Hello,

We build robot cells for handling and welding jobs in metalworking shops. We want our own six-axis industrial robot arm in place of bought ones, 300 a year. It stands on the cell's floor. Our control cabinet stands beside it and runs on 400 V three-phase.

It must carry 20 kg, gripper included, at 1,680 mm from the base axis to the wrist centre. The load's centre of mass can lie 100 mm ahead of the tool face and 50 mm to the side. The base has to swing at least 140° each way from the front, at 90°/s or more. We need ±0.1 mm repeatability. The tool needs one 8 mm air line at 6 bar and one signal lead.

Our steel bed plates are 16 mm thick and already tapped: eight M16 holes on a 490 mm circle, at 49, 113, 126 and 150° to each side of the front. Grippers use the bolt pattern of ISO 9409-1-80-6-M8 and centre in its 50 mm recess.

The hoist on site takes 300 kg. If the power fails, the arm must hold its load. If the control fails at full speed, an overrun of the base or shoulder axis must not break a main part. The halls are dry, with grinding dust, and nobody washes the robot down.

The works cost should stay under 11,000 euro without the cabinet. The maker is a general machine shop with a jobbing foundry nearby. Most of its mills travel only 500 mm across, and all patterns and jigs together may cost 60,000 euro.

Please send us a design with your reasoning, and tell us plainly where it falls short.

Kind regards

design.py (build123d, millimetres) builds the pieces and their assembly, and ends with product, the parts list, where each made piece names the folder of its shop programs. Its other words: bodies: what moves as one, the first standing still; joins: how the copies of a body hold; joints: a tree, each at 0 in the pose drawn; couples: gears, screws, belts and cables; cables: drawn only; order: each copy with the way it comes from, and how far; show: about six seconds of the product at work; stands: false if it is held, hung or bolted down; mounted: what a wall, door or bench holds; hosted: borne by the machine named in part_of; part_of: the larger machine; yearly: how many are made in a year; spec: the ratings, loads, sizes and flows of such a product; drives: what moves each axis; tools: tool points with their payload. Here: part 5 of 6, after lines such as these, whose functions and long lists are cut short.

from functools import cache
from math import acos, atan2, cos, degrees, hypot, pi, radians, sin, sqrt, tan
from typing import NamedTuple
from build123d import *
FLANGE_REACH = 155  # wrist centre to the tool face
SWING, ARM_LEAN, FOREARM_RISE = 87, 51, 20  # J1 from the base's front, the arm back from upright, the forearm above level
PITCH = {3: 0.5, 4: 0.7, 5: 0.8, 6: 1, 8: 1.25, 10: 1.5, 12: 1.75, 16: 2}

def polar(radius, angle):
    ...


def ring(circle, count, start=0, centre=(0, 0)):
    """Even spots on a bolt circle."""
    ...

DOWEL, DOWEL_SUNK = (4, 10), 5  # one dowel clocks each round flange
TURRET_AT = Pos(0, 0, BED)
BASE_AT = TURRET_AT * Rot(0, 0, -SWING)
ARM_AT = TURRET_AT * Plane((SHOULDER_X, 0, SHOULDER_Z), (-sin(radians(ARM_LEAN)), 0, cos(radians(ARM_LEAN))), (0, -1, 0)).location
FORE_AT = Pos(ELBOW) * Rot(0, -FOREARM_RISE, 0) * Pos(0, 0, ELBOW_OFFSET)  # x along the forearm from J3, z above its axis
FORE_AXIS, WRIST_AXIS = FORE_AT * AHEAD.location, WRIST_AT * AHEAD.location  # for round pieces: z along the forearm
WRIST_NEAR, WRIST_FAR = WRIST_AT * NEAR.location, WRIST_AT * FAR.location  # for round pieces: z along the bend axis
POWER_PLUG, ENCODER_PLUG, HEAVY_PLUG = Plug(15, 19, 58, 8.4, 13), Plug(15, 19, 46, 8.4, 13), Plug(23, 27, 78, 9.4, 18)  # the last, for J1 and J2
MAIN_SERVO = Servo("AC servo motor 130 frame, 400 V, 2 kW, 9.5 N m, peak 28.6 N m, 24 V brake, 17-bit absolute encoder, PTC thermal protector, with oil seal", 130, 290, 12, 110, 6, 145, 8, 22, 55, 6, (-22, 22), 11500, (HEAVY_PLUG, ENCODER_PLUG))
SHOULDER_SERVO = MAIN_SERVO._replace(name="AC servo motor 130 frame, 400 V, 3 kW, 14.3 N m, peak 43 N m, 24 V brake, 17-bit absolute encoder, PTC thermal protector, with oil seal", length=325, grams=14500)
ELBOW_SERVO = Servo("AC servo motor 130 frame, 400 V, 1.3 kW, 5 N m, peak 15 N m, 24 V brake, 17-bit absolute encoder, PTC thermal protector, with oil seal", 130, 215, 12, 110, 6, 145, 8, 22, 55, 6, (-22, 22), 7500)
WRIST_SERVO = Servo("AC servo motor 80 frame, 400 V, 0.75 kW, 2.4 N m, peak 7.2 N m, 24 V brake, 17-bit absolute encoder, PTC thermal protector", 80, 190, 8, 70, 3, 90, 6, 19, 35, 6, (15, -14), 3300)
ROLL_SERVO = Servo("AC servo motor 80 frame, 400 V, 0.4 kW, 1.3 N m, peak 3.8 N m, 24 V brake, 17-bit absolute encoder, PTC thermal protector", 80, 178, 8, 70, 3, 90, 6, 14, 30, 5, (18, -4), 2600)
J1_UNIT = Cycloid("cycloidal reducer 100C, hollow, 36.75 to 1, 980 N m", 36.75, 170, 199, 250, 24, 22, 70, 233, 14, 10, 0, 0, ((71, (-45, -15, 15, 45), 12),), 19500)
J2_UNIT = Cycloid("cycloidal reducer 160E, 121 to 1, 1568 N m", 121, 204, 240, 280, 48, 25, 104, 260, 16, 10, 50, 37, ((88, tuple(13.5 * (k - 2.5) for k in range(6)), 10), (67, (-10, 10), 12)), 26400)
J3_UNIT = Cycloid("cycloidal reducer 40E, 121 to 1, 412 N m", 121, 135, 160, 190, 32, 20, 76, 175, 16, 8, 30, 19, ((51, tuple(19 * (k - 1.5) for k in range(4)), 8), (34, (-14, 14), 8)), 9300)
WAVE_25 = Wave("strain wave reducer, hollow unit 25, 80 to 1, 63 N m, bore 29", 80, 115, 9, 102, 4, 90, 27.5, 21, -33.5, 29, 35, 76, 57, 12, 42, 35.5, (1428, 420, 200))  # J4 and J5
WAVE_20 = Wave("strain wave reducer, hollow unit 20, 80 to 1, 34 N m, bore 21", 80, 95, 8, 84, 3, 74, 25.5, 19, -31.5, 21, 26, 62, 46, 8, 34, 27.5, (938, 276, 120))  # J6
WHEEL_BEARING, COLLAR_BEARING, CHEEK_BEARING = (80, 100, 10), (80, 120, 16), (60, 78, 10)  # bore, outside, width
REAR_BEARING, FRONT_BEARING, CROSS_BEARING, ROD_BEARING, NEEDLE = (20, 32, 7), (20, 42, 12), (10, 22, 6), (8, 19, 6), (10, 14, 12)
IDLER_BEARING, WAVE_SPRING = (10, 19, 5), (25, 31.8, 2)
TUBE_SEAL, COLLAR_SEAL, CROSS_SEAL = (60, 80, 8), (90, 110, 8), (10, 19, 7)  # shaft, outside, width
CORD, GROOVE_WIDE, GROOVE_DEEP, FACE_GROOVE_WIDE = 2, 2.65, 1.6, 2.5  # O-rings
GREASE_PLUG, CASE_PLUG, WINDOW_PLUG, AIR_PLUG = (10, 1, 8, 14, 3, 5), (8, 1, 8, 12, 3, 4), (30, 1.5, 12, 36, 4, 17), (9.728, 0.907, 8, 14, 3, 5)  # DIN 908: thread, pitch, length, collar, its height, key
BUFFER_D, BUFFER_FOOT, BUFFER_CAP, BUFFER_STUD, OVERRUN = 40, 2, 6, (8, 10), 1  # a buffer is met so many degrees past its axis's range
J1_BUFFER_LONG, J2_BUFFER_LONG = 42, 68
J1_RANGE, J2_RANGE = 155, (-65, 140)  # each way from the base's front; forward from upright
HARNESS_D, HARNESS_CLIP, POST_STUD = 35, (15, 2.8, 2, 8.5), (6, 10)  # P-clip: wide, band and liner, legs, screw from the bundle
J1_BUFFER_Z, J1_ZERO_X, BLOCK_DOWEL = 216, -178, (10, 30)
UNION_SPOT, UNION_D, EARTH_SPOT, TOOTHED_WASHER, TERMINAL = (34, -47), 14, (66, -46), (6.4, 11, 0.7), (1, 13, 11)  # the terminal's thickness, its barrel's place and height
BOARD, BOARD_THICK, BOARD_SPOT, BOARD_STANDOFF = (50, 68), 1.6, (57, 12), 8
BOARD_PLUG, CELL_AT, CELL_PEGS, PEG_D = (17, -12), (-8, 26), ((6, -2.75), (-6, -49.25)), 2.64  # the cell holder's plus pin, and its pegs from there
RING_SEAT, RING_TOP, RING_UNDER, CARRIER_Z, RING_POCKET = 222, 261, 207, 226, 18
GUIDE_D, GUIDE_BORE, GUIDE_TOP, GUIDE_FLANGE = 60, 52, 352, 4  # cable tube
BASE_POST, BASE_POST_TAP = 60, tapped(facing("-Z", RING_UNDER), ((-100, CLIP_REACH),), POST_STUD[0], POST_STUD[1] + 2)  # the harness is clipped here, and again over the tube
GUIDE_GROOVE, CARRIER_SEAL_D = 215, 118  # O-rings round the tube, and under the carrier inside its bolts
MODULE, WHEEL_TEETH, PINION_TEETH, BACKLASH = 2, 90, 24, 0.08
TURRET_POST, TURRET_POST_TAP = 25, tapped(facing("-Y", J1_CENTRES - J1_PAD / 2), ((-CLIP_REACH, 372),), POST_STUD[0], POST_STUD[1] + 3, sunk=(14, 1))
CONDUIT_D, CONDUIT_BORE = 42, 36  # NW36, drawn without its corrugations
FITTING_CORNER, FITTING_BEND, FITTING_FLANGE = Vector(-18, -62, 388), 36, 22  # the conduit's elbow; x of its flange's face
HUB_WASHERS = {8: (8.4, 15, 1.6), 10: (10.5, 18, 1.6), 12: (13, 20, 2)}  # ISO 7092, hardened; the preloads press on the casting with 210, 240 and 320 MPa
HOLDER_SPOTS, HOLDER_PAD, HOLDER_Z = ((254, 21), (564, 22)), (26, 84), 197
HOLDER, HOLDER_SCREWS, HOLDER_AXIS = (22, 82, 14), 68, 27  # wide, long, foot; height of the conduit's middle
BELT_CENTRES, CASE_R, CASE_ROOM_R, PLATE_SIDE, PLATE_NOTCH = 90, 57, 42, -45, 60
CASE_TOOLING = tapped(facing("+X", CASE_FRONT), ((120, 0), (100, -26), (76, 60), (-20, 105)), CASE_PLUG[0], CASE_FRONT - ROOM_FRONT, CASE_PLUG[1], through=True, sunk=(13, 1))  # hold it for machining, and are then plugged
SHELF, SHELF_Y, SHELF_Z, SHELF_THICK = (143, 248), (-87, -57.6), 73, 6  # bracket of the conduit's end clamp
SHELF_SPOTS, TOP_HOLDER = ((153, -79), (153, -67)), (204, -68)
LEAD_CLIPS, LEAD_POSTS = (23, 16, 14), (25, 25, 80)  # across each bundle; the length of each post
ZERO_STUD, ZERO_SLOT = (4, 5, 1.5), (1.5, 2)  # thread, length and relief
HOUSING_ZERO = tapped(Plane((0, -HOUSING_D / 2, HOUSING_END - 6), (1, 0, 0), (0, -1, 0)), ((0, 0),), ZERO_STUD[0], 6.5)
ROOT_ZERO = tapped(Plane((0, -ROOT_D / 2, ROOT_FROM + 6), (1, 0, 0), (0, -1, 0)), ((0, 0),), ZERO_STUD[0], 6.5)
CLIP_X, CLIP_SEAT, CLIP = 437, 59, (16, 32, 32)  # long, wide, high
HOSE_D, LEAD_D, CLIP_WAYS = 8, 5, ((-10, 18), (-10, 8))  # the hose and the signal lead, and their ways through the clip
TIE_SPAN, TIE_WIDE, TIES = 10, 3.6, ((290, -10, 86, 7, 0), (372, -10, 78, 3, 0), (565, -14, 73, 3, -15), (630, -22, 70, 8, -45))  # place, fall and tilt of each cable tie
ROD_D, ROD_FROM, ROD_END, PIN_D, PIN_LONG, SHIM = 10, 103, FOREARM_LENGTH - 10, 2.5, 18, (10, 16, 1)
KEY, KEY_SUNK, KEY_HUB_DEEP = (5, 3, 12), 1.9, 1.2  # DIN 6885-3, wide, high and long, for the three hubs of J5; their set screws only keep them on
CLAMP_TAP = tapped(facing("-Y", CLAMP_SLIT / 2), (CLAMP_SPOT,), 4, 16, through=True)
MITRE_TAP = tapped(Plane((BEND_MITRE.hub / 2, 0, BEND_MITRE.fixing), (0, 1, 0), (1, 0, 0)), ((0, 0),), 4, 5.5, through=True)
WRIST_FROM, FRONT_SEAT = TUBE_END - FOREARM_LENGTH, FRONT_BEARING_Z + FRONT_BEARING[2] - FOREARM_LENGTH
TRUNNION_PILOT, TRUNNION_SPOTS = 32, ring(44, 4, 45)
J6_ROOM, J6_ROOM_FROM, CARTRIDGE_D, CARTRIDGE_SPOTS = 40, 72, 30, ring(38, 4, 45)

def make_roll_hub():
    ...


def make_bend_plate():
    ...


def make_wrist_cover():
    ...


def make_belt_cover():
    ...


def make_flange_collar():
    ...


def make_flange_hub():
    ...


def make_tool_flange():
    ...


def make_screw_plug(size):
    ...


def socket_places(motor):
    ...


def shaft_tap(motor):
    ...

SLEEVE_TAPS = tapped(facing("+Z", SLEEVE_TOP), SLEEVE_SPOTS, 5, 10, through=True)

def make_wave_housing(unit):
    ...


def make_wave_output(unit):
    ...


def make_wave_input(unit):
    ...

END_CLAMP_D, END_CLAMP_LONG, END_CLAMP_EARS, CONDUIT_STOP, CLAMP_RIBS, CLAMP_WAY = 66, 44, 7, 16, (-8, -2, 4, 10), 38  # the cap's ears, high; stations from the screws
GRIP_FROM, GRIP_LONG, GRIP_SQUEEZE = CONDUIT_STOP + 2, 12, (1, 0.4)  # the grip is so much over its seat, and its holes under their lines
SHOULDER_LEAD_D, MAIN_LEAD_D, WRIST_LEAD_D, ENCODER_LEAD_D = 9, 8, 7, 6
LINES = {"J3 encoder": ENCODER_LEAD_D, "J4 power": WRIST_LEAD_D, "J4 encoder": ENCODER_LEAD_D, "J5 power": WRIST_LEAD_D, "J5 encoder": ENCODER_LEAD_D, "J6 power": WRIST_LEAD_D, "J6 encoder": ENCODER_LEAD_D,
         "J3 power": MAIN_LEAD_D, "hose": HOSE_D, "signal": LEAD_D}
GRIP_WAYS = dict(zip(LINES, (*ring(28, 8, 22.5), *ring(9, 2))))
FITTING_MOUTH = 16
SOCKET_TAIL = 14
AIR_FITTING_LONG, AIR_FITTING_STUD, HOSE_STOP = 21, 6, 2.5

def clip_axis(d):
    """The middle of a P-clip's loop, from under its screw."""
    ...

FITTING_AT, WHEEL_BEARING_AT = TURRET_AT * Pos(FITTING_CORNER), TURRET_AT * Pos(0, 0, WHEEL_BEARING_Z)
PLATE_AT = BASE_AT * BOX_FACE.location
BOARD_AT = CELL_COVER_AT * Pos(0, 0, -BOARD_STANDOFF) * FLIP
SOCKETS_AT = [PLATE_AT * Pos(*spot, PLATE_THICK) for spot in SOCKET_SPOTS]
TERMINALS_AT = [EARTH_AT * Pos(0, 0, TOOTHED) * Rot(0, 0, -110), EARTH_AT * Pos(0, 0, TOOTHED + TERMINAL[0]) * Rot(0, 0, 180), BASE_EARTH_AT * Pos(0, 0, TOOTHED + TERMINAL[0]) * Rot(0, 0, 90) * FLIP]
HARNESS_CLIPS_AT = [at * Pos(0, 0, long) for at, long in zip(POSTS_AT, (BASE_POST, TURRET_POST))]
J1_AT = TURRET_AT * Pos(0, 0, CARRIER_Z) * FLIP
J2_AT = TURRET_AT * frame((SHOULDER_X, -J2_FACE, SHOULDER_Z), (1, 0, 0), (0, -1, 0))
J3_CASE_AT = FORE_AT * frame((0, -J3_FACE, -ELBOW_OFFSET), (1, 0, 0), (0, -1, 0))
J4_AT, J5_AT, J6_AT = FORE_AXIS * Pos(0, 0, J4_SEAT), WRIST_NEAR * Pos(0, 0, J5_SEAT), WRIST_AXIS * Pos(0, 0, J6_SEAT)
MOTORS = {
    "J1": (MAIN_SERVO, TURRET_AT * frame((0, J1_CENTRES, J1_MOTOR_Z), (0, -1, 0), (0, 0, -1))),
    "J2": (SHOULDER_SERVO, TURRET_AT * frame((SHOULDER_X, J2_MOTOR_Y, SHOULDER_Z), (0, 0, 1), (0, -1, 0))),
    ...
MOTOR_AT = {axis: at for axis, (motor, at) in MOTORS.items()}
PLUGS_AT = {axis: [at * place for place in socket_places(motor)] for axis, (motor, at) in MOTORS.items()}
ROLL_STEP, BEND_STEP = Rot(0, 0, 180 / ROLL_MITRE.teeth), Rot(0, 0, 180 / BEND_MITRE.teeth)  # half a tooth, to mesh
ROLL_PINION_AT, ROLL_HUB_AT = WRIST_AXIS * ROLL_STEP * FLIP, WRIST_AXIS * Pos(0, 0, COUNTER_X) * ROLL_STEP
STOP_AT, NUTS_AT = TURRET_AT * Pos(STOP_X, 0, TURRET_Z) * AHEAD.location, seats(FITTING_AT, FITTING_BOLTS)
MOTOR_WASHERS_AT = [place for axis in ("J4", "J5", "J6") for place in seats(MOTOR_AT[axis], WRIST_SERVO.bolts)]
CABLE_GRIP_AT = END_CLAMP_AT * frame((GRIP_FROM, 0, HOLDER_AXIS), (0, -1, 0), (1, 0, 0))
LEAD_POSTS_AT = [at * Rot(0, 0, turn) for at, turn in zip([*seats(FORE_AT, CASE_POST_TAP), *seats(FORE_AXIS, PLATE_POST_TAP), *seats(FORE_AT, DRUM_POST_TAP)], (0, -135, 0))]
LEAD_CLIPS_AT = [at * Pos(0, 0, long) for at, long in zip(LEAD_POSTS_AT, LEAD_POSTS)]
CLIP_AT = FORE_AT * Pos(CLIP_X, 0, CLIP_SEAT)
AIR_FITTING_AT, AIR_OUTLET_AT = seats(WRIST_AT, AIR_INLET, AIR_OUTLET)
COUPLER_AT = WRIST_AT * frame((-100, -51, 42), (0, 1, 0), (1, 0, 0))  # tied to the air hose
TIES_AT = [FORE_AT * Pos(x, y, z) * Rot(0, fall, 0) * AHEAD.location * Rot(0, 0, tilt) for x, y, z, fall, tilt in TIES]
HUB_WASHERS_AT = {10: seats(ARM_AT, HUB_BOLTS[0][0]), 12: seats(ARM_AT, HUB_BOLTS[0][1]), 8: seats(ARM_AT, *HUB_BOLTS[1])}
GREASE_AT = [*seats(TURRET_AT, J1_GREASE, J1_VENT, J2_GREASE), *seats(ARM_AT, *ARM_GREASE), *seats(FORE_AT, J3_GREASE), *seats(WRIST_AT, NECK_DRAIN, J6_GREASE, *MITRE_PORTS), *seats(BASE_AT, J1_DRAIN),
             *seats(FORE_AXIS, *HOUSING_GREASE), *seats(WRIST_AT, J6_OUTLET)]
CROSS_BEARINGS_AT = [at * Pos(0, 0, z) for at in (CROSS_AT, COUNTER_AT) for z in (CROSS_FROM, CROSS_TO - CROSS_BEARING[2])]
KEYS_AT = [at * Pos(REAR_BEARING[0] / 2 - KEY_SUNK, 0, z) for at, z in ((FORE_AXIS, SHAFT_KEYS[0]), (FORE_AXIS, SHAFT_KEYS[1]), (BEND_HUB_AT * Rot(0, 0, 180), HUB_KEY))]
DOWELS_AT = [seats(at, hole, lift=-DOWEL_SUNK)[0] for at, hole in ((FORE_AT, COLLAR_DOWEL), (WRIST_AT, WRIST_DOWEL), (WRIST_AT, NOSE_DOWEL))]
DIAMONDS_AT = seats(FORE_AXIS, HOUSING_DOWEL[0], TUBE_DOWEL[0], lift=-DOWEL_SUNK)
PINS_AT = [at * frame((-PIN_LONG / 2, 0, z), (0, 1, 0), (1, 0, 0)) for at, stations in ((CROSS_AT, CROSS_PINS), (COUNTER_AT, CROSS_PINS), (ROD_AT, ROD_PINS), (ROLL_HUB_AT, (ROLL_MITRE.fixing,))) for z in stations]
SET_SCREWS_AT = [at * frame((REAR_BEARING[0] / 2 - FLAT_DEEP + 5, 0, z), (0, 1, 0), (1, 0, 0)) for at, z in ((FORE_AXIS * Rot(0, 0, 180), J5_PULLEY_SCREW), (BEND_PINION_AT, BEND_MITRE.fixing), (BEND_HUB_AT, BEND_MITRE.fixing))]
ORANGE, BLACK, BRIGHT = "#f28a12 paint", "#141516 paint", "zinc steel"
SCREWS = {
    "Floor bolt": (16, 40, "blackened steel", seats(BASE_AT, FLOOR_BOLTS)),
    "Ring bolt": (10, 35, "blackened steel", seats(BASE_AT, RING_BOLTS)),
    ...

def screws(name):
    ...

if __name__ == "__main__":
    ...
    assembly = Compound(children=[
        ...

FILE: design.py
        WRIST_NEAR * make_bend_plate(),  # Bend plate-1
        WRIST_NEAR * make_wrist_cover(),  # Wrist cover-1
        WRIST_FAR * make_belt_cover(),  # Belt cover-1
        J6_AT * make_wave_housing(WAVE_20),  # Size 20 reducer housing-1
        J6_AT * make_wave_output(WAVE_20),  # Size 20 reducer output-1
        J6_AT * ROLL_STEP * Rot(0, 0, 30) * make_wave_input(WAVE_20),  # Size 20 reducer input-1
        ROLL_HUB_AT * make_roll_hub(),  # Roll hub-1
        WRIST_AXIS * make_flange_collar(),  # Flange collar-1
        WRIST_AXIS * make_flange_hub(),  # Flange hub-1
        WRIST_AXIS * make_tool_flange(),  # Tool flange-1
        *[at * make_screw_plug(GREASE_PLUG) for at in GREASE_AT],  # Grease plug
        *screws("Floor bolt"),  # Floor bolt
        *screws("Ring bolt"),  # Ring bolt
        *screws("J1 carrier bolt"),  # J1 carrier bolt
        *screws("Cable tube screw"),  # Cable tube screw
        *screws("Stop block screw"),  # Stop block screw
        *screws("Harness clip screw"),  # Harness clip screw
        *screws("Connector plate screw"),  # Connector plate screw
        *screws("Socket screw"),  # Socket screw
        *screws("Earth screw"),  # Earth screw
        *screws("Base earth screw"),  # Base earth screw
        *screws("Cell cover screw"),  # Cell cover screw
        *screws("Board screw"),  # Board screw
        *screws("J1 case bolt"),  # J1 case bolt
        *screws("Stop screw"),  # Stop screw
        *screws("Wheel screw"),  # Wheel screw
        *screws("J1 motor bolt"),  # J1 motor bolt
        *screws("J2 motor bolt"),  # J2 motor bolt
        *screws("J3 motor bolt"),  # J3 motor bolt
        *screws("Shaft end screw"),  # Shaft end screw
        *screws("J2 gear screw"),  # J2 gear screw
        *screws("J3 gear screw"),  # J3 gear screw
        *screws("J2 case bolt"),  # J2 case bolt
        *screws("Zero bracket screw"),  # Zero bracket screw
        *screws("Nose screw"),  # Nose screw
        *screws("Fitting bracket screw"),  # Fitting bracket screw
        *screws("Conduit elbow screw"),  # Conduit elbow screw
        *screws("J2 outer bolt"),  # J2 outer bolt
        *screws("J2 inner bolt"),  # J2 inner bolt
        *screws("J3 carrier bolt"),  # J3 carrier bolt
        *screws("Arm cover screw"),  # Arm cover screw
        *screws("Arm holder screw"),  # Arm holder screw
        *screws("End clamp screw"),  # End clamp screw
        *screws("Lead clip screw"),  # Lead clip screw
        *screws("Holder bracket screw"),  # Holder bracket screw
        *screws("J3 case bolt"),  # J3 case bolt
        *screws("Segment bolt"),  # Segment bolt
        *screws("Motor plate screw"),  # Motor plate screw
        *screws("Belt hatch screw"),  # Belt hatch screw
        *screws("Wrist motor screw"),  # Wrist motor screw
        *screws("Coupling screw"),  # Coupling screw
        *screws("Collar screw"),  # Collar screw
        *screws("J4 unit screw"),  # J4 unit screw
        *screws("J4 pulley screw"),  # J4 pulley screw
        *screws("Bearing housing screw"),  # Bearing housing screw
        *screws("Output hub screw"),  # Output hub screw
        *screws("Root screw"),  # Root screw
        *screws("Tube screw"),  # Tube screw
        *screws("Wrist screw"),  # Wrist screw
        *screws("Clip screw"),  # Clip screw
        *screws("J5 unit screw"),  # J5 unit screw
        *screws("Bend hub screw"),  # Bend hub screw
        *screws("Trunnion screw"),  # Trunnion screw
        *screws("Bend plate screw"),  # Bend plate screw
        *screws("Wrist cover screw"),  # Wrist cover screw
        *screws("Inner cover screw"),  # Inner cover screw
        *screws("Cartridge screw"),  # Cartridge screw
        *screws("Idler screw"),  # Idler screw
        *screws("Pulley flange screw"),  # Pulley flange screw
        *screws("Belt cover screw"),  # Belt cover screw
        *screws("J6 unit screw"),  # J6 unit screw
        *screws("Roll hub screw"),  # Roll hub screw
        *screws("Flange collar screw"),  # Flange collar screw
        *screws("Flange hub screw"),  # Flange hub screw
        *screws("Tool flange screw"),  # Tool flange screw
        *screws("Zero mark screw"),  # Zero mark screw
    ])


# ================================================================ the product
def copies(name, *numbers):
    """Those copies of a piece; all of them for a set of screws, else the first."""
    return [f"{name}-{k}" for k in numbers or (range(1, len(SCREWS[name][3]) + 1) if name in SCREWS else (1,))]


def each(*names):
    return [copy for name in names for copy in ([name] if name[-1].isdigit() else copies(name))]


def made(name, material, finish, *sets, threads=()):
    return {name: {"folder": name.lower().replace(" ", "_"), "material": material, "finish": finish, "threads": [*threads, *[t for holes in sets for t in holes.threads]]}}


def bought(name, what, material, finish, grams, *sets, threads=(), **more):
    return {name: {"bought": what, "material": material, "finish": finish, "grams": grams, "threads": [*threads, *[t for holes in sets for t in holes.threads]], **more}}


def thread(male, d, pitch, low, high, at=Location()):
    return {"male": male, "d": d, "pitch": pitch, "from": list((at * Pos(0, 0, low)).position), "to": list((at * Pos(0, 0, high)).position)}


def servo(name, motor):
    return {**bought(f"{name} housing", motor.name, "aluminium", "#26282b paint", round(0.24 * motor.grams), threads=[thread(True, plug.thread, 1, 0, 8, at) for at, plug in zip(socket_places(motor), motor.plugs)]),
            **bought(f"{name} stator", motor.name, "electrical steel and copper", "copper", round(0.41 * motor.grams)),
            **bought(f"{name} rotor", motor.name, "steel", "bright steel", round(0.22 * motor.grams), shaft_tap(motor)),
            **bought(f"{name} brake", motor.name, "steel", "grey steel", round(0.12 * motor.grams)),
            **bought(f"{name} encoder", motor.name, "FR4", "green plastic", round(0.01 * motor.grams))}


def cycloid(axis, unit, finish, third, grams, *sets):
    return {**bought(f"{axis} reducer case", unit.name, "alloy steel", finish, round(0.38 * unit.grams)),
            **bought(f"{axis} reducer carrier", unit.name, "alloy steel", "grey steel", round(0.62 * unit.grams) - grams, *unit.taps),
            **bought(f"{axis} reducer {third}", unit.name, "alloy steel", "bright steel", grams, *sets)}


def wave(name, unit):
    return {**bought(f"{name} housing", unit.name, "alloy steel", "grey steel", unit.grams[0]),
            **bought(f"{name} output", unit.name, "bearing steel", "bright steel", unit.grams[1], unit.output_taps),
            **bought(f"{name} input", unit.name, "alloy steel", "bright steel", unit.grams[2], unit.input_taps)}


def bearing(name, number, size, grams):
    what = "deep groove ball bearing {}-2RS, {} x {} x {}".format(number, *size)
    return {**bought(f"{name} outer ring", what, "bearing steel", "ground steel", round(0.65 * grams)), **bought(f"{name} inner ring", what, "bearing steel", "ground steel", round(0.35 * grams))}


def rings(name, *numbers):
    return [copy for k in numbers or (1,) for side in ("outer", "inner") for copy in copies(f"{name} {side} ring", k)]


def o_ring(name, pilot):
    return bought(name, f"O-ring {pilot - 4} x {CORD}, NBR 70", "rubber NBR", "black rubber", round(pilot / 80, 1))


def screw_plug(name, what, size, finish, grams):
    return bought(name, f"screw plug DIN908 {what}", "steel", finish, grams, threads=[thread(True, *size[:2], 0, -size[2])])


def standoff(name, d, long, stud, material, finish, grams):
    return bought(name, f"hexagon standoff M{d} x {long}, male and female", material, finish, grams, threads=[thread(True, d, PITCH[d], 0, -stud), thread(False, d, PITCH[d], long, long - 2 * d)])


def p_clip(name, d, grams):
    return bought(name, f"rubber-lined P-clip DIN3016, {d} x {HARNESS_CLIP[0]}", "steel", BRIGHT, grams)


def end_buffer(name, long, joules, grams):
    return bought(name, f"urethane buffer {BUFFER_D} x {long}, 90 Shore A, {joules} J, steel cap {BUFFER_CAP} thick, stud M{BUFFER_STUD[0]}", "TPU", "black plastic", grams, threads=[thread(True, BUFFER_STUD[0], PITCH[BUFFER_STUD[0]], 0, -BUFFER_STUD[1])])


def hub_washers(d):
    return copies(HUB_WASHER_NAMES[d], *range(1, len(HUB_WASHERS_AT[d]) + 1))


def fixed_part(name, k):
    return [f"{name} motor {part}-{k}" for part in ("housing", "stator", "brake", "encoder")]


def whole_motor(name, k):
    return [*fixed_part(name, k), f"{name} motor rotor-{k}"]


def plugs(*numbers):
    return [*[f"Heavy power plug-{k}" if k < 3 else f"Power plug-{k - 2}" for k in numbers], *copies("Encoder plug", *numbers)]


def way(at, x=0, y=0, z=1):
    return (at * Pos(x, y, z)).position - at.position


def put(what, towards=None, travel=60):
    names = [what] if what[0] == "@" else each(what) if isinstance(what, str) else what
    return {"put": names, **({"from": list(towards), "travel": travel} if towards is not None else {})}


def fit(name, *numbers, further=0):
    """Screws go in along their own axes."""
    d, length, finish, places = SCREWS[name]
    return put(copies(name, *numbers), way(places[numbers[0] - 1 if numbers else 0]), length + 2 + further)


def fit_round(name, side=40):
    """Screws that stand round a tube or neck, one by one: in from the side, then along their axes."""
    d, length, finish, places = SCREWS[name]
    middle = sum((place.position for place in places), Vector()) / len(places)
    return [{"put": copies(name, k), "path": [list(way(place) * (length + 2)), list((place.position - middle).normalized() * side)]} for k, place in enumerate(places, 1)]


def group(name, steps, towards, travel):
    return [{"group": name, "steps": steps}, put("@" + name, towards, travel)]


def stretched(name, how="opened"):
    return {"put": each(name), "in_place": how}


def pinned(k, hub=PIN_LONG):
    return put(f"Cross pin-{k}", way(PINS_AT[k - 1]), (PIN_LONG + hub) / 2 + 2)


def set_screw(k):
    return put(f"Set screw-{k}", way(SET_SCREWS_AT[k - 1]), 8)


def buffers(axis, places):
    return [put(f"{axis} buffer-{k}", way(at), BUFFER_STUD[1] + 2) for k, at in enumerate(places, 1)]

def dowel(k):
    return put(f"Flange dowel-{k}", way(DOWELS_AT[k - 1]), DOWEL_SUNK + 2)


def diamond(k):
    return put(f"Diamond pin-{k}", way(DIAMONDS_AT[k - 1]), DOWEL_SUNK + 2)


def key(k):
    return put(f"Key-{k}", way(KEYS_AT[k - 1], 1, 0, 0), KEY[1] + 1)


def grease(k):
    return put(f"Grease plug-{k}", way(GREASE_AT[k - 1]), 14)


def lead_clip(k, post):
    """A P-clip on its post."""
    out = way(LEAD_POSTS_AT[k - 1])
    return [put(post, out, POST_STUD[1] + 2), put(LEAD_CLIP_NAMES[k - 1], out, 10), fit("Lead clip screw", k)]


def shaft_unit(k, carrier):
    """A cross shaft with its seals, bearings, gear and pulley, in the trunnion or the cartridge."""
    return [put(carrier), stretched(f"{carrier} O-ring"), put(f"Cross seal-{k}", -SIDEWAYS, 20), put(rings("Cross bearing", 2 * k - 1), -SIDEWAYS, 20), put(rings("Cross bearing", 2 * k), SIDEWAYS, 20), put(f"Cross shaft-{k}", SIDEWAYS, 80),
            put(f"Shim-{2 * k - 1}", -SIDEWAYS, 20), put(f"Roll mitre gear-{k}", -SIDEWAYS, 20), pinned(2 * k - 1), put(f"Shim-{2 * k}", SIDEWAYS, 30), put(f"Wrist pulley-{k}", SIDEWAYS, 30), pinned(2 * k)]


def hinge(name, on, moves, at, axis, *span):
    return {"name": name, "type": "hinge", "on": on, "moves": moves, "at": list(at.position), "axis": list(axis), **({"range": list(span)} if span else {})}


def couple(follows, drive, follower, driver, **how):
    return {"follows": follows, "drive": drive, "between": each(follower, driver), **how}


def drive(joint, motor, k, rated, peak, speed, **more):
    return {"joint": joint, "by": [f"{motor} motor housing-{k}", f"{motor} motor rotor-{k}"], "rated": rated, "peak": peak, "speed": speed, "brake": True, **more}


def air(inlet, outlet):
    return {"of": "air", "bar": 6, "in": list(inlet.position), "out": list(outlet.position), "bore": 4}


UPWARD, SIDEWAYS, FORWARD, OUTWARD = Vector(0, 0, 1), Vector(0, 1, 0), way(FORE_AXIS), way(PLATE_AT)
CAST = "aluminium A356"  # tempered T6 at the foundry, before it is machined: it yields at 165 MPa, and bears 380 under a washer
BAR, GEAR_STEEL, STEEL, SHEET_STEEL = "aluminium 6061-T6", "case-hardening steel 16MnCr5", "steel C45", "mild steel S235"
ELBOW_NUTS, MOTOR_WASHERS = copies("Conduit elbow nut", *range(1, len(NUTS_AT) + 1)), copies("Motor washer", *range(1, len(MOTOR_WASHERS_AT) + 1))
ROLLER_BEARING = "crossed roller bearing {} x {} x {}, split outer ring, 42.1 kN".format(*COLLAR_BEARING)
HUB_WASHER_NAMES = {10: "J2 outer washer", 12: "J2 inner washer", 8: "J3 carrier washer"}
LEAD_CLIP_NAMES, CASE_PLUGS = ("Trunk clip", "Wrist lead clip", "Elbow lead clip"), copies("Belt case plug", *range(1, len(CASE_TOOLING.spots) + 1))
ELBOW_DOWN = ARM_LEAN - FOREARM_RISE  # how far the forearm stands below square to the arm


# ---------------------------------------------------------------- harness
def marks(body, at, *points):
    """Points of a cable's way in a frame, each with its heading or without."""
    return [(body, (at * Pos(*point[:3])).position, way(at, *point[3]) if len(point) > 3 else None) for point in points]


def course(*runs):
    """Joins runs; a point without a heading takes it from its neighbours."""
    points = [point for run in runs for point in run]
    between = lambda k: (points[k][1] - points[k - 1][1]).normalized() + (points[k + 1][1] - points[k][1]).normalized()
    return [(body, at, (between(k) if heading is None else heading).normalized()) for k, (body, at, heading) in enumerate(points)]


def beside(points, u, v):
    """A lead's place in a bundle, carried along without twist."""
    across, run = Vector(1, 0, 0), []
    for body, at, heading in points:
        across = (across - heading * across.dot(heading)).normalized()
        run.append((body, at + across * u + heading.cross(across) * v, heading))
    return run


def cable(d, finish, *runs):
    return {"d": d, "finish": finish, "through": [[body, list(at), list(heading)] for body, at, heading in course(*runs)]}


AHEAD_X, BACK_X, FAR_Y, NEAR_Y, UP_Z, DOWN_Z = (1, 0, 0), (-1, 0, 0), (0, 1, 0), (0, -1, 0), (0, 0, 1), (0, 0, -1)
TUBE_FOOT, PLUG_GRIP = RING_UNDER - 12, 12
HOLDER_Y, CONDUIT_END, GAP_Z = HOLDER_Z + HOLDER_AXIS, TOP_HOLDER[1] + CONDUIT_STOP, BELT_CENTRES / 2
TOP_Z = SHELF_Z + SHELF_THICK + HOLDER_AXIS
# Across J2 the conduit stands out from the arm in a loop 630 long, with bends of 90
CONDUIT = course(
    marks("turret", FITTING_AT, (0, -FITTING_BEND - 3, 0, NEAR_Y), (0, -FITTING_BEND - FITTING_MOUTH, 0, NEAR_Y)),
    marks("turret", TURRET_AT, (-13, -184, 375), (18, -256, 356), (61, -324, 368), (93, -363, 411)),
    marks("lower arm", ARM_AT, (58, 64, 367), (104, 26, 335), (176, 20, 245), *[(x + end, y, HOLDER_Y, AHEAD_X) for x, y in HOLDER_SPOTS for end in (-14, 14)], (670, 30, HOLDER_Y + 6)),
    marks("elbow", FORE_AT, (-25, -226, -81), (-6, -212, -24), (35, -198, 25), (102, -188, 64), (169, -156, 91), (TOP_HOLDER[0], TOP_HOLDER[1] - 16, TOP_Z, FAR_Y), (TOP_HOLDER[0], CONDUIT_END, TOP_Z, FAR_Y)))
CLIPPED = [at * Pos(clip_axis(d)[0], 0, clip_axis(d)[1]) for at, d in zip([*HARNESS_CLIPS_AT, *LEAD_CLIPS_AT], (HARNESS_D, HARNESS_D, *LEAD_CLIPS))]
# All fourteen lines are held in a clip in the base and in another on the turret. The 590 between them, a hanging loop and the lined tube, take the twist of J1.
RISER = course(
    marks("base", CLIPPED[0], (0, 10, 0, NEAR_Y), (0, -10, 0, NEAR_Y)),
    marks("base", BASE_AT, (-30, 0, 92), (10, 0, 52), (60, 0, 38, AHEAD_X), (108, 0, 86, UP_Z), (60, 0, 134, BACK_X), (16, 0, 152), (0, 0, TUBE_FOOT, UP_Z)),
    marks("turret", CLIPPED[1], (0, 10, 0, NEAR_Y), (0, -10, 0, NEAR_Y)))
TURRET_LOOP = (5, 5, 422), (26, 22, 452), (58, 45, 450), (82, 51, 419), (83, 32, 384), (70, -5, 372), (60, -42, 383)  # behind the drum, as wide as the conduit elbow's bend
BUNDLE = course(RISER, marks("turret", TURRET_AT, *TURRET_LOOP),
                marks("turret", FITTING_AT, (FITTING_FLANGE - FITTING_CORNER.X + 4, 0, 0, BACK_X), (FITTING_BEND, 0, 0, BACK_X), (*Vector(FITTING_BEND, -FITTING_BEND) + Vector(polar(FITTING_BEND, 135)), (-1, -1, 0))), CONDUIT)
WINDOW_RUN = BUNDLE[len(RISER):len(RISER) + len(TURRET_LOOP) + 1]  # a limp black braid covers the leads in the turret's window; each bends by itself inside it
TRUNK = course(marks("elbow", FORE_AT, (196, 4, 110, (-1, 4, 0.5)), (180, 76, 114), (142, 113, 113, BACK_X)), marks("elbow", CLIPPED[2], (0, -10, 0, FAR_Y), (0, 10, 0, FAR_Y)))
LANES = (*ring(27, 11), (4.1, 0), (-4.1, 0), (0, -6.5))
TRUNK_LANES = dict(zip(LINES, (*ring(15.4, 7, 22.5), (0, 0))))


def from_socket(k, pole):
    """From the back of the power socket (0) or the encoder socket (1)."""
    u, v = -22 + 8.8 * pole, 8 * (-1) ** pole
    return marks("base", SOCKETS_AT[k], (u, v, -SOCKET_TAIL, DOWN_Z), (u, v, -SOCKET_TAIL - 16, DOWN_Z))


def from_terminal(k):
    return marks("base", TERMINALS_AT[k], (TERMINAL[1], 0, TERMINAL[2], UP_Z), (TERMINAL[1], 0, TERMINAL[2] + 12, UP_Z))


def backwards(run):
    return [(body, at, -heading) for body, at, heading in run[::-1]]


def into_plug(axis, k):
    long = MOTORS[axis][0].plugs[k].long
    return marks("turret" if axis in ("J1", "J2") else "elbow", PLUGS_AT[axis][k], (0, 0, long + 1, DOWN_Z), (0, 0, long - PLUG_GRIP, DOWN_Z))


def turret_lead(axis, k, d, lane, *points):
    return cable(d, ORANGE_LEAD, from_socket(k, int(axis[1]) - 1), beside(RISER, *LANES[lane]), marks("turret", TURRET_AT, *points), into_plug(axis, k))


def up_the_arm(line, lane):
    """Through the conduit, and on through its own hole in the grip."""
    return [*beside(BUNDLE, *LANES[lane])[:-1], *marks("elbow", CABLE_GRIP_AT, *[(*GRIP_WAYS[line], z, UP_Z) for z in (-2, GRIP_LONG + 3)])]


def elbow_lead(axis, k, lane, *runs):
    line = f"{axis} {('power', 'encoder')[k]}"
    return cable(LINES[line], ORANGE_LEAD, from_socket(k, int(axis[1]) - 1), up_the_arm(line, lane), beside(TRUNK, *TRUNK_LANES[line]), *runs, into_plug(axis, k))


def on_elbow(*points):
    return marks("elbow", FORE_AT, *points)


def clipped(k, u, v, heading):
    """Through a P-clip on the elbow, at that place in its loop."""
    return marks("elbow", CLIPPED[k], *[(u, side * 8 * heading[1], v, heading) for side in (-1, 1)])


def between_motors(x, u, v):
    """Through their clip, and the gap between the J5 and J6 motors, to the near side."""
    return [*clipped(3, u, v, NEAR_Y), *on_elbow((x, 30, GAP_Z, NEAR_Y), (x, -26, GAP_Z, NEAR_Y))]


def along_forearm(k):
    """The hose (0) and the signal lead (1) are tied together. A loop on the collar's far side gives them 400 from the grip to the forearm's first tie, of which a half turn takes 290."""
    y, z = CLIP_WAYS[k]
    loop = marks("elbow", FORE_AT * Pos(8 * k, 0, 0), (208, 10, 110), (210, 96, 112, FAR_Y), (214, 132, 76, DOWN_Z), (220, 100, 44, NEAR_Y), (222, 70, 70), (226, 28, 98), (258, -8, 97 - 8 * k))
    ties = [point for at in TIES_AT for point in marks("forearm", at, (0, -k * TIE_SPAN, 0, UP_Z))]
    return [*loop, *ties[:2], *marks("forearm", CLIP_AT, (-CLIP[0], y, z, AHEAD_X), (CLIP[0], y, z, AHEAD_X)), *ties[2:]]


# The electrics. Drives, brake outputs and the stop circuit stand in the cabinet; all cables end at the base's two sockets.
#   Rail                              Source                          Load
#   motor phases, 400 V, U V W PE     six drives, 7.5 kVA in all      J1 6 A, peak 18; J2 9 A, peak 27; J3 3.8 A, peak 11.4; J4, J5 2.2 A, peak 6.6; J6 1.2 A, peak 3.6
#   brakes, 24 V, 4 A                 one output of each drive        J1 to J3 0.8 A each; J4 to J6 0.4 A each; they close without current
#   encoders, 5 V, 0.9 A              each drive's encoder input      0.15 A each; the serial pair also carries the winding's temperature
#   backup, 3.6 V, 0.6 mA             cell on the battery board       0.1 mA for each encoder, by the battery lead to the encoder socket
#   tool, 24 V, 1 A, two signals      the cabinet's I/O               signal lead, to its coupling at the wrist
# Each motor and its brake have one lead, from the power socket to the power plug: 4 x 1.5 + 2 x 0.25 mm2 for J2, 4 x 1 + 2 x 0.25 mm2 for J1 and J3, 4 x 0.5 + 2 x 0.25 mm2 for J4 to J6.
# J1 and J2 run through the socket's 40 A poles and M23 plugs of 30 A; J3 to J6 through 16 A poles and M15 plugs of 16 A. The brakes take the 10 A poles and four of 16 A.
# Each encoder has one screened lead of three pairs, from the encoder socket to the encoder plug.
# Earth: the power socket's earth contact takes each motor's PE core, and a lead to the stud on the zinc-plated connector plate. A second lead joins that stud to a bare spot face in the base.
# Toothed washers lie under all three terminals. The turret and the elbow are bonded through their motors' flanges; along the lower arm the sheathed leads run in an insulating conduit.
# Fuses and overload protection are the drives', in the cabinet. The board's capacitor feeds the encoders for a quarter of an hour while the cell is changed.
# The stop buttons on cabinet and pendant open a two-channel safety relay, which drops the drives' contactor and the brake rail.
ORANGE_LEAD = "#f07c14 rubber"
CABLES = [
    cable(CONDUIT_D, "#17181a plastic", CONDUIT),
    cable(HARNESS_D + 1, "#17181a plastic", WINDOW_RUN),
    turret_lead("J1", 0, MAIN_LEAD_D, 4, (-30, 26, 426), (-83, 80, 456), (-83, 136, 520, UP_Z)),
    turret_lead("J1", 1, ENCODER_LEAD_D, 5, (-38, 14, 426), (-80, 60, 470), (-78, 92, 550, UP_Z)),
    turret_lead("J2", 0, SHOULDER_LEAD_D, 2, (-4, 34, 442), (38, 34, 487), (94, 44, 479), (112, 90, 468, FAR_Y)),
    turret_lead("J2", 1, ENCODER_LEAD_D, 3, (-8, 32, 460), (40, 32, 512), (96, 44, 514), (112, 90, 512, FAR_Y)),
    elbow_lead("J3", 0, 11, on_elbow((12, 95, 108), (-76, GAP_Z + 1, 40, (-10, -1, -20))), clipped(4, -3, 0, FAR_Y), on_elbow((-83, 37, -129))),
    elbow_lead("J3", 1, 6, on_elbow((-18, 74, 74), (-60, GAP_Z + 1, 36, (-12, -1, -20))), clipped(4, 4, 0, FAR_Y), on_elbow((-85, 50, -94))),
    elbow_lead("J4", 0, 7),
    elbow_lead("J4", 1, 8, on_elbow((31, 93, 70))),
    elbow_lead("J5", 0, 9, between_motors(25, 4.4, 0), on_elbow((28, -62, 75))),
    elbow_lead("J5", 1, 10, on_elbow((41, 87, 111)), between_motors(12, 0, 4.8), on_elbow((7, -51, 58))),
    elbow_lead("J6", 0, 0, on_elbow((41, 100, 118)), between_motors(38, -4.4, 0), on_elbow((32, -49, 35))),
    elbow_lead("J6", 1, 1, between_motors(48, 0, -4.8), on_elbow((43, -63, 34), (18, -63, 8))),
    cable(HOSE_D, "#1d78d8 plastic", marks("base", PLATE_AT, (*UNION_SPOT, -3, DOWN_Z), (*UNION_SPOT, -30, DOWN_Z)), up_the_arm("hose", 12),
          along_forearm(0), marks("forearm", FORE_AT, (676, -34, 58)), marks("forearm", AIR_FITTING_AT, (0, 0, AIR_FITTING_LONG + 1, DOWN_Z), (0, 0, HOSE_STOP + 0.5, DOWN_Z))),
    cable(LEAD_D, ORANGE_LEAD, from_socket(1, 6), up_the_arm("signal", 13), along_forearm(1), marks("forearm", COUPLER_AT, (0, 0, -1, UP_Z), (0, 0, 8, UP_Z))),
    cable(4, "#9ac21e rubber", from_terminal(0), marks("base", PLATE_AT, (44, -26, -46), (12, 6, -46)), marks("base", SOCKETS_AT[0], (28, -14, -SOCKET_TAIL - 10, UP_Z), (28, -14, -SOCKET_TAIL, UP_Z))),
    cable(4, "#9ac21e rubber", from_terminal(1), marks("base", PLATE_AT, (56, -36, -70), (44, -22, -100), (24, -24, -84)), backwards(from_terminal(2))),
    cable(4, "black rubber", marks("base", BOARD_AT, (*BOARD_PLUG, BOARD_THICK + 8, UP_Z), (14, -10, 60), (-6, 6, 84), (-34, 24, 60)), marks("base", SOCKETS_AT[1], (28, 14, -SOCKET_TAIL, UP_Z))),
]

product = {
    "name": "Six-axis industrial robot arm, 20 kg",
    "yearly": 300,
    "pieces": {
        **made("Base", "cast iron", BLACK), **made("J1 ring", "cast iron", BLACK), **made("Cable tube", STEEL, "bright steel"),
        **made("Connector plate", SHEET_STEEL, BRIGHT), **made("Battery board", "FR4", "green plastic"),
        **made("Centre wheel", GEAR_STEEL, "ground steel"), **made("Pinion", GEAR_STEEL, "ground steel"), **made("Shaft washer", STEEL, "blackened steel"),
        **made("Turret", "ductile iron", ORANGE), **made("Stop blade", STEEL, "blackened steel"),
        **made("Zero bracket", SHEET_STEEL, "#3a3633 paint"), **made("Fitting bracket", "structural steel S355", BLACK),
        **made("Lower arm", CAST, ORANGE), **made("Arm cover", "aluminium 5052-H32", ORANGE),
        **made("Elbow housing", CAST, ORANGE), **made("Holder bracket", SHEET_STEEL, ORANGE), **made("Motor plate", BAR, ORANGE),
        **made("J4 motor pulley", BAR, "aluminium"), **made("J5 motor pulley", BAR, "aluminium"), **made("J4 pulley", BAR, "aluminium"), **made("J5 pulley", BAR, "aluminium"),
        **made("Collar", BAR, ORANGE), **made("Forearm root", BAR, ORANGE, ROOT_ZERO), **made("Zero pin", STEEL, ORANGE, threads=[thread(True, ZERO_STUD[0], PITCH[ZERO_STUD[0]], -ZERO_STUD[1], -ZERO_STUD[2])]),
        **made("Forearm tube", CAST, ORANGE), **made("Hose clip", "PA12", "#55585c plastic"),
        **made("Bend shaft", STEEL, "bright steel"), **made("Roll rod", "hardened shaft steel", "ground steel"), **made("Seal sleeve", STEEL, "bright steel"),
        **made("Wrist body", CAST, ORANGE), **made("Bevel spacer", STEEL, "bright steel"), **made("Bend hub", STEEL, "bright steel"), **made("Roll hub", STEEL, "bright steel"),
        **made("Cross shaft", "hardened shaft steel", "ground steel"), **made("Trunnion", STEEL, "bright steel"), **made("Cartridge", STEEL, "bright steel"),
        **made("Tilting housing", CAST, ORANGE), **made("Bend plate", BAR, ORANGE), **made("Wrist cover", BAR, ORANGE), **made("Belt cover", BAR, ORANGE),
        **made("Flange collar", BAR, ORANGE), **made("Tool flange", STEEL, "blackened steel"), **made("Idler post", STEEL, "bright steel"), **made("Pulley flange", BAR, "aluminium"),
        **made("Bearing housing", BAR, ORANGE, HOUSING_ZERO), **made("Bearing spacer", BAR, "aluminium"), **made("Output hub", STEEL, "bright steel"), **made("Flange hub", STEEL, "blackened steel"),
        **made("Stop block", STEEL, "blackened steel"), **made("Cable bush", "acetal (POM)", "black plastic"), **made("Cell cover", SHEET_STEEL, BRIGHT), **made("Belt hatch", "aluminium 5052-H32", ORANGE),
        **made("Rim segment", SHEET_STEEL, ORANGE),
        **servo("Main motor", MAIN_SERVO), **servo("Shoulder motor", SHOULDER_SERVO), **servo("Elbow motor", ELBOW_SERVO), **servo("Wrist motor", WRIST_SERVO), **servo("Roll motor", ROLL_SERVO),
        **cycloid("J1", J1_UNIT, "grey steel", "input sleeve", 800, SLEEVE_TAPS), **cycloid("J2", J2_UNIT, ORANGE, "input gear", 440), **cycloid("J3", J3_UNIT, ORANGE, "input gear", 290),
        **wave("Size 25 reducer", WAVE_25), **wave("Size 20 reducer", WAVE_20),
        **bearing("Wheel bearing", 6816, WHEEL_BEARING, 150), **bearing("Rod bearing", 698, ROD_BEARING, 7.3), **bearing("Cheek bearing", 6812, CHEEK_BEARING, 105),
        **bearing("Rear bearing", 6804, REAR_BEARING, 18), **bearing("Front bearing", 6004, FRONT_BEARING, 69), **bearing("Cross bearing", 6900, CROSS_BEARING, 10), **bearing("Idler bearing", 6800, IDLER_BEARING, 5.5),
        **bought("Collar bearing outer ring", ROLLER_BEARING, "bearing steel", "ground steel", 402), **bought("Collar bearing inner ring", ROLLER_BEARING, "bearing steel", "ground steel", 298),
        **bought("Wave spring", "wave spring washer for a bearing of 32, 25 x 31.8 x 0.4, 89 N at 2 high", "spring steel", "blackened steel", 1, flexible=True),
        **bought("Needle bearing", "drawn cup needle bearing HK1012-2RS, sealed and greased, 10 x 14 x 12", "bearing steel", "ground steel", 4.3),
        **bought("Shim", "shim ring DIN988 10 x 16 x 1", "spring steel", "bright steel", 1), **bought("Rod shim", "shim ring DIN988 8 x 14 x 1", "spring steel", "bright steel", 0.8),
        **bought("Front shim", "shim ring DIN988 30 x 42 x 1", "spring steel", "bright steel", 5.3), **bought("Front circlip", "bore circlip DIN 472 42 x 1.75, groove 44.5 x 1.85", "spring steel", "blackened steel", 5.4),
        **bought("Key", "parallel key DIN6885-3 A, 5 x 3 x 12", STEEL, "bright steel", 1.3),
        **bought("Bend mitre gear", "mitre gear, module 1.5, 30 teeth, bore 20 with keyway, hardened", "alloy steel", "blackened steel", 90, MITRE_TAP),
        **bought("Roll mitre gear", "mitre gear, module 1, 24 teeth, bore 10, hardened", "alloy steel", "blackened steel", 18),
        **bought("Wrist pulley", "timing pulley HTD 3M, 30 teeth, 9 mm belt, bore 10, one flange", "aluminium", "aluminium", 20),
        **bought("Elbow belt", "timing belt HTD 5M, 9 wide, endless, 360 long, 72 teeth", "rubber", "black rubber", 12, flexible=True),
        **bought("Wrist belt", "timing belt HTD 3M, 9 wide, endless, 225 long, 75 teeth", "rubber", "black rubber", 5, flexible=True),
        **o_ring("Cable tube O-ring", GUIDE_D), **o_ring("J1 O-ring", J1_UNIT.body), **o_ring("J2 O-ring", J2_UNIT.body), **o_ring("J3 O-ring", J3_UNIT.body), **o_ring("Motor O-ring", MAIN_SERVO.pilot),
        **bought("Carrier O-ring", f"O-ring {CARRIER_SEAL_D - CORD} x {CORD}, NBR 70", "rubber NBR", "black rubber", 1.1),
        **bought("Lip seal", "rotary shaft seal 60 x 80 x 8, type A, NBR", "rubber NBR", "black rubber", 39),
        **bought("Collar seal", "rotary shaft seal {} x {} x {}, type AS, NBR".format(*COLLAR_SEAL), "rubber NBR", "black rubber", 52),
        **bought("Cross seal", "rotary shaft seal {} x {} x {}, type A, FKM".format(*CROSS_SEAL), "rubber FKM", "black rubber", 3), **o_ring("Trunnion O-ring", TRUNNION_PILOT), **o_ring("Cartridge O-ring", CARTRIDGE_D),
        **bought("Coupling motor hub", "clamp hub of an Oldham coupling 40, bore 14 with keyway", "aluminium", "aluminium", 40, CLAMP_TAP),
        **bought("Coupling disc", "disc of an Oldham coupling 40, 9 N m, 6000 rpm", "acetal (POM)", "black plastic", 13), **bought("Coupling rod hub", "hub of an Oldham coupling 40, bore 8, for a cross pin", "aluminium", "aluminium", 38),
        **end_buffer("J1 buffer", J1_BUFFER_LONG, 400, 125), **end_buffer("J2 buffer", J2_BUFFER_LONG, 700, 155),
        **{name: piece for d, size in HUB_WASHERS.items() for name, piece in bought(HUB_WASHER_NAMES[d], "hardened washer ISO7092, 300 HV, {} x {} x {}".format(*size), "steel", "blackened steel", round(d * d / 50, 1)).items()},
        **screw_plug("Grease plug", "M10x1", GREASE_PLUG, ORANGE, 8), **screw_plug("Window plug", "M30x1.5", WINDOW_PLUG, BRIGHT, 80), **screw_plug("Air outlet plug", "G1/8", AIR_PLUG, BRIGHT, 8),
        **screw_plug("Belt case plug", "M8x1", CASE_PLUG, ORANGE, 5),
        **bought("Power plug", "motor power plug M15, keyed, 6 poles, 630 V 16 A", "brass", "nickel", 55, threads=[thread(False, POWER_PLUG.thread, 1, 0, 9)]),
        **bought("Heavy power plug", "motor power plug M23, keyed, 6 poles, 630 V 30 A, for leads of 7.5 to 9.4", "brass", "nickel", 135, threads=[thread(False, HEAVY_PLUG.thread, 1, 0, 9)]),
        **bought("Encoder plug", "encoder plug M15, keyed, 12 poles, 60 V 3 A", "brass", "nickel", 45, threads=[thread(False, ENCODER_PLUG.thread, 1, 0, 9)]),
        **bought("Power socket", "heavy-duty modular panel connector size 16B: 6 poles 690 V 40 A, 20 poles 500 V 16 A, 8 poles 250 V 10 A, and earth", "aluminium", "grey paint", 250),
        **bought("Encoder socket", "heavy-duty panel connector size 10B, 42 poles, 250 V 10 A", "aluminium", "grey paint", 180),
        **bought("Air union", "push-in bulkhead union for 8 mm tube, M14x1", "brass", "nickel", 25, threads=[thread(True, UNION_D, 1, -18, 0)]),
        **bought("Union nut", "hex lock nut M14x1", "brass", "nickel", 3, threads=[thread(False, UNION_D, 1, 0, 4)]),
        **bought("Air fitting", "straight push-in fitting G1/8 for 8 mm tube", "brass", "nickel", 16, threads=[thread(True, *AIR_PLUG[:2], 0, -AIR_FITTING_STUD)]),
        **bought("Signal coupler", "moulded cable coupler M8, keyed, 4 poles, 30 V 3 A", "TPU", "#f07c14 plastic", 8),
        **bought("Cable tie", "cable tie 3.6 wide, cut short", "PA6", "black plastic", 0.2, flexible=True),
        **bought("Earth terminal", "ring terminal M6, 2.5 mm2, angled", "copper", "tin", 2), **bought("Toothed washer", "serrated lock washer DIN6798 A 6.4", "spring steel", BRIGHT, 0.4),
        **standoff("Standoff", 3, BOARD_STANDOFF, 4, "brass", "brass", 2), **standoff("Base post", POST_STUD[0], BASE_POST, POST_STUD[1], "steel", BRIGHT, 40),
        **standoff("Turret post", POST_STUD[0], TURRET_POST, POST_STUD[1], "steel", BRIGHT, 17), **standoff("Belt case post", POST_STUD[0], LEAD_POSTS[0], POST_STUD[1], "steel", BRIGHT, 17),
        **standoff("Drum post", POST_STUD[0], LEAD_POSTS[2], POST_STUD[1], "steel", BRIGHT, 53),
        **p_clip("Harness clip", HARNESS_D, 23), **p_clip("Trunk clip", LEAD_CLIPS[0], 16), **p_clip("Wrist lead clip", LEAD_CLIPS[1], 12), **p_clip("Elbow lead clip", LEAD_CLIPS[2], 11),
        **bought("End clamp base", "base of a split conduit end clamp NW36", "PA6", "#33363a plastic", 60), **bought("End clamp cap", "cap of a split conduit end clamp NW36", "PA6", "#33363a plastic", 50),
        **bought("Cable grip", "slit strain relief insert NW36, ten holes of 5 to 8", "rubber NBR", "black rubber", 16),
        **bought("Conduit holder", "conduit holder NW36", "PA6", "#33363a plastic", 45), **bought("Conduit elbow", "flanged conduit elbow NW36, 90 degrees", "PA6", "black plastic", 90),
        **bought("Diamond pin", "diamond dowel pin, straight, {} x {}, hardened and ground, shank m6, head g6".format(*DOWEL), "alloy steel", "ground steel", 0.8),
        "Set screw": {"bought": "ISO4026 M4x5"}, "Cross pin": {"bought": f"ISO2338 {PIN_D}x{PIN_LONG}"}, "Plate dowel": {"bought": "ISO2338 5x16"}, "Flange dowel": {"bought": "ISO2338 {}x{}".format(*DOWEL)},
        "Stop dowel": {"bought": "ISO2338 {}x{}".format(*BLOCK_DOWEL)}, "Earth nut": {"bought": "ISO4032 M6"}, "Conduit elbow nut": {"bought": "ISO4032 M4", "finish": "blackened steel"}, "Motor washer": {"bought": "ISO7089 M5"},
        **{name: {"bought": f"ISO4762 M{d}x{length}", "finish": finish, **({"hosted": True} if name == "Floor bolt" else {})} for name, (d, length, finish, places) in SCREWS.items()},
    },
    "bodies": {
        "base": each("Base"),
        "turret": [*each("Turret", "J1 reducer case", "J1 O-ring", "J1 case bolt", "Wheel bearing outer ring", "Lip seal", "Stop blade", "Stop screw", "Turret post", "Harness clip-2", "Harness clip screw-2", "Zero bracket", "Zero bracket screw", "Nose screw",
                         "Fitting bracket", "Fitting bracket screw", "Conduit elbow", "Conduit elbow screw", "J1 motor bolt", "J2 motor bolt", "J2 reducer case", "J2 O-ring", "J2 case bolt"),
                   *fixed_part("Main", 1), *fixed_part("Shoulder", 1), *plugs(1, 2), *copies("Motor O-ring", 1, 2), *copies("Grease plug", 1, 2, 3), *ELBOW_NUTS],
        "centre wheel": each("Centre wheel", "J1 reducer input sleeve", "Wheel screw", "Wheel bearing inner ring"),
        "J1 rotor": each("Main motor rotor-1", "Pinion", "Shaft washer-1", "Shaft end screw-1"),
        "J2 rotor": each("Shoulder motor rotor", "J2 reducer input gear", "J2 gear screw"),
        "lower arm": [*each("Lower arm", "J2 reducer carrier", "J3 reducer carrier", "J2 outer bolt", "J2 inner bolt", "J3 carrier bolt", "Arm cover", "Arm cover screw", "Conduit holder-1", "Conduit holder-2", "Arm holder screw"),
                      *copies("Grease plug", 4, 5), *copies("J2 buffer", 1, 2), *[washer for d in HUB_WASHERS for washer in hub_washers(d)]],
        "elbow": [*each("Elbow housing", "J3 reducer case", "J3 O-ring", "J3 case bolt", "J3 motor bolt", "Motor O-ring-3", "Grease plug-6", "Holder bracket", "Holder bracket screw", "Rim segment", "Segment bolt",
                        "End clamp base", "End clamp cap", "End clamp screw", "Cable grip", "Belt case post-1", "Belt case post-2", "Drum post", *LEAD_CLIP_NAMES, "Lead clip screw",
                        "Motor plate", "Motor plate screw", "Plate dowel-1", "Plate dowel-2", "Wrist motor screw", "Elbow belt-1", "Elbow belt-2", "Belt hatch", "Belt hatch screw", "Collar", "Collar screw", "Size 25 reducer housing-1", "J4 unit screw",
                        "Bearing spacer", "Bearing housing", "Bearing housing screw", "Collar bearing outer ring", "Collar seal", "Grease plug-12", "Grease plug-13", "Flange dowel-1", "Diamond pin-1", "Zero pin-1"),
                  *fixed_part("Elbow", 1), *fixed_part("Wrist", 1), *fixed_part("Wrist", 2), *fixed_part("Roll", 1), *plugs(3, 4, 5, 6), *MOTOR_WASHERS, *CASE_PLUGS],
        "J3 rotor": each("Elbow motor rotor", "J3 reducer input gear", "J3 gear screw"),
        "J4 rotor": each("Wrist motor rotor-1", "J4 motor pulley", "Shaft washer-2", "Shaft end screw-2"),
        "J5 rotor": each("Wrist motor rotor-2", "J5 motor pulley", "Shaft washer-3", "Shaft end screw-3"),
        "J4 input": each("Size 25 reducer input-1", "J4 pulley", "J4 pulley screw"),

        "forearm": [*each("Forearm tube", "Forearm root", "Size 25 reducer output-1", "Output hub", "Output hub screw", "Seal sleeve", "Root screw", "Collar bearing inner ring", "Zero pin-2", "Tube screw", "Hose clip", "Clip screw", "Rear bearing outer ring", "Front bearing outer ring",
                          "Front shim", "Front circlip", "Wrist body", "Wrist screw", "Window plug", "Air fitting", "Signal coupler", "Air outlet plug", "Grease plug-7", "Wave spring", "Size 25 reducer housing-2", "J5 unit screw", "Trunnion", "Trunnion screw", "Trunnion O-ring", "Cross seal-1",
                          "Cheek bearing inner ring"),
                    *copies("Cross bearing outer ring", 1, 2), *copies("Cable tie", 1, 2, 3, 4), "Diamond pin-2", "Flange dowel-2", *copies("Grease plug", 9, 10)],
        "bend shaft": each("Bend shaft", "J5 pulley", "Set screw-1", "Set screw-2", "Rear bearing inner ring", "Front bearing inner ring", "Needle bearing-1", "Needle bearing-2", "Rod bearing outer ring", "Key-1", "Key-2", "Bevel spacer", "Bend mitre gear-1"),
        "J5 input": each("Size 25 reducer input-2", "Bend hub", "Bend hub screw", "Bend mitre gear-2", "Key-3", "Set screw-3"),
        "roll rod": each("Roll rod", "Roll motor rotor", "Coupling motor hub", "Coupling screw", "Coupling disc", "Coupling rod hub", "Roll mitre gear-3", "Rod bearing inner ring",
                         "Rod shim-1", "Rod shim-2", "Rod shim-3", "Cross pin-5", "Cross pin-6"),
        "cross shaft": [*each("Cross shaft-1", "Roll mitre gear-1", "Wrist pulley-1", "Pulley flange-1", "Pulley flange screw-1"), *[c for name in ("Shim", "Cross pin", "Cross bearing inner ring") for c in copies(name, 1, 2)]],
        "hand": [*each("Tilting housing", "Size 25 reducer output-2", "Bend plate", "Bend plate screw", "Wrist cover", "Wrist cover screw", "Cheek bearing outer ring", "Cartridge", "Cartridge screw", "Wrist belt", "Belt cover",
                       "Inner cover screw", "Cartridge O-ring", "Cross seal-2", "Grease plug-14",
                       "Belt cover screw", "Size 20 reducer housing", "J6 unit screw", "Flange collar", "Flange collar screw", "Flange dowel-3", "Grease plug-8", "Idler post", "Idler screw"), *copies("Cross bearing outer ring", 3, 4),
                 *rings("Idler bearing", 1, 2)],  # the idler's outer rings roll on the belt's back, and have no joint of their own
        "counter shaft": [*each("Cross shaft-2", "Roll mitre gear-2", "Wrist pulley-2", "Pulley flange-2", "Pulley flange screw-2"), *[c for name in ("Shim", "Cross pin", "Cross bearing inner ring") for c in copies(name, 3, 4)]],
        "J6 input": each("Size 20 reducer input", "Roll hub", "Roll hub screw", "Roll mitre gear-4", "Cross pin-7"),
        "flange": each("Tool flange", "Flange hub", "Size 20 reducer output", "Flange hub screw", "Tool flange screw", "Zero mark screw"),
    },
    # One ring of each ball bearing is pressed and the other slides, so that no shaft is located twice. The cross shafts' shims are picked at assembly to set the mesh.
    # The J2 and J3 carriers' faces take liquid gasket round their bolts, which is not drawn
    "joins": [
        *[[*each(a, b), "press"] for a, b in (
            ("Wheel bearing inner ring", "Centre wheel"), ("Lip seal", "Turret"), ("Rod bearing outer ring", "J5 pulley"), ("Rear bearing inner ring", "Bend shaft"), ("Front bearing outer ring", "Wrist body"),
            ("Needle bearing-1", "Bend shaft"), ("Needle bearing-2", "Bend shaft"), ("Cheek bearing outer ring", "Tilting housing"), ("Idler bearing inner ring-1", "Idler post"), ("Idler bearing inner ring-2", "Idler post"),
            ("Plate dowel-1", "Elbow housing"), ("Plate dowel-2", "Elbow housing"), ("Cross pin-5", "Roll rod"), ("Cross pin-6", "Roll rod"), ("Cross pin-7", "Roll hub"),
            ("Cable bush-1", "Cable tube"), ("Cable bush-2", "Cable tube"), ("Stop dowel", "Base"), ("Collar seal", "Bearing housing"), ("Cross seal-1", "Trunnion"), ("Cross seal-2", "Cartridge"))],
        [*each("Coupling motor hub", "Roll motor rotor"), "clamp"], [*each("Cable grip", "End clamp cap"), "clamp"], [*each("Front circlip", "Wrist body"), "snap"],
        *[[f"Cross bearing outer ring-{k}", "Trunnion-1" if k < 3 else "Cartridge-1", "press"] for k in range(1, 5)],
        *[[f"Cross pin-{k}", f"Cross shaft-{(k + 1) // 2}", "press"] for k in range(1, 5)],
        *[[f"Flange dowel-{k}", f"{name}-1", "press"] for k, name in enumerate(("Elbow housing", "Wrist body", "Tilting housing"), 1)],
        *[[f"Diamond pin-{k}", f"{name}-1", "press"] for k, name in enumerate(("Collar", "Forearm root"), 1)],
    ],
    "joints": [
        hinge("J1", "base", "turret", J1_AT, UPWARD, -J1_RANGE - SWING, J1_RANGE - SWING),
        hinge("J2", "turret", "lower arm", J2_AT, SIDEWAYS, ARM_LEAN + J2_RANGE[0], ARM_LEAN + J2_RANGE[1]),
        hinge("J3", "lower arm", "elbow", J3_CASE_AT, -SIDEWAYS, ELBOW_DOWN - 75, ELBOW_DOWN + 110),
        hinge("J4", "elbow", "forearm", J4_AT, FORWARD, -180, 180),
        hinge("J5", "forearm", "hand", J5_AT, SIDEWAYS, -115, 115),
        hinge("J6", "hand", "flange", J6_AT, FORWARD, -360, 360),
        hinge("centre wheel", "turret", "centre wheel", WHEEL_BEARING_AT, UPWARD),
        hinge("J1 rotor", "turret", "J1 rotor", MOTOR_AT["J1"], UPWARD),
        hinge("J2 rotor", "turret", "J2 rotor", MOTOR_AT["J2"], SIDEWAYS),
        hinge("J3 rotor", "elbow", "J3 rotor", MOTOR_AT["J3"], SIDEWAYS),
        hinge("J4 input", "elbow", "J4 input", J4_AT, FORWARD),
        hinge("J4 rotor", "elbow", "J4 rotor", MOTOR_AT["J4"], FORWARD),
        hinge("J5 input", "forearm", "J5 input", J5_AT, SIDEWAYS),
        hinge("bend shaft", "forearm", "bend shaft", WRIST_AXIS * Pos(0, 0, FRONT_SEAT), FORWARD),
        hinge("J5 rotor", "elbow", "J5 rotor", MOTOR_AT["J5"], FORWARD),
        hinge("J6 input", "hand", "J6 input", J6_AT, FORWARD),
        hinge("counter shaft", "hand", "counter shaft", CROSS_BEARINGS_AT[2], SIDEWAYS),
        hinge("cross shaft", "forearm", "cross shaft", CROSS_BEARINGS_AT[0], SIDEWAYS),
        hinge("roll rod", "forearm", "roll rod", WRIST_AXIS * Pos(0, 0, FRONT_SEAT), FORWARD),
    ],
    # The wrist's trains are listed axis by axis. In truth the J5 and J6 motors also turn once with each turn of J4, and the J6 motor with each turn of J5; the controller adds this
    "couples": [
        couple("centre wheel", "J1", "J1 reducer input sleeve", "J1 reducer carrier", ratio=-J1_UNIT.ratio, unit=True),
        couple("J1 rotor", "centre wheel", "Pinion", "Centre wheel", ratio=-WHEEL_TEETH / PINION_TEETH),
        couple("J2 rotor", "J2", "J2 reducer input gear", "J2 reducer carrier", ratio=J2_UNIT.ratio, unit=True),
        couple("J3 rotor", "J3", "J3 reducer input gear", "J3 reducer carrier", ratio=J3_UNIT.ratio, unit=True),
        couple("J4 input", "J4", "Size 25 reducer input-1", "Size 25 reducer output-1", ratio=-WAVE_25.ratio, unit=True),
        couple("J4 rotor", "J4 input", "J4 motor pulley", "J4 pulley", belt="Elbow belt-1"),
        couple("J5 input", "J5", "Size 25 reducer input-2", "Size 25 reducer output-2", ratio=-WAVE_25.ratio, unit=True),
        couple("bend shaft", "J5 input", "Bend mitre gear-1", "Bend mitre gear-2", ratio=-1),
        couple("J5 rotor", "bend shaft", "J5 motor pulley", "J5 pulley", belt="Elbow belt-2"),
        couple("J6 input", "J6", "Size 20 reducer input", "Size 20 reducer output", ratio=-WAVE_20.ratio, unit=True),
        couple("counter shaft", "J6 input", "Roll mitre gear-2", "Roll mitre gear-4", ratio=-1),
        couple("cross shaft", "counter shaft", "Wrist pulley-1", "Wrist pulley-2", belt="Wrist belt-1"),
        couple("roll rod", "cross shaft", "Roll mitre gear-3", "Roll mitre gear-1", ratio=1),
    ],
    "drives": [
        drive("J1", "Main", 1, 980, 2450, 110), drive("J2", "Shoulder", 1, 1380, 3920, 146), drive("J3", "Elbow", 1, 412, 1029, 134),
        drive("J4", "Wrist", 1, 63, 137, 273), drive("J5", "Wrist", 2, 63, 137, 300, **{"with": "J4"}), drive("J6", "Roll", 1, 34, 74, 342, **{"with": "J4"}),  # J6 with J5 too
    ],
    "tools": [{"on": "Tool flange-1", "at": list((WRIST_AXIS * Pos(0, 0, FLANGE_REACH)).position), "payload_kg": 20}],
    "cables": CABLES,
    # The base sits on an open trestle until the floor bolts go in. The elbow's belts are looped over their driven pulleys and held open through the window while the motors go in.
    # Each is tightened by sliding its motor, and measured through the window. The wrist's belt slides on from the side, before its pulleys get their outer flanges.
    # The J2 and J3 input gears go in, and come out, screwed to their motors' shafts, though they are listed with the reducers that they are sold with
    "order": [
        put("Base"),
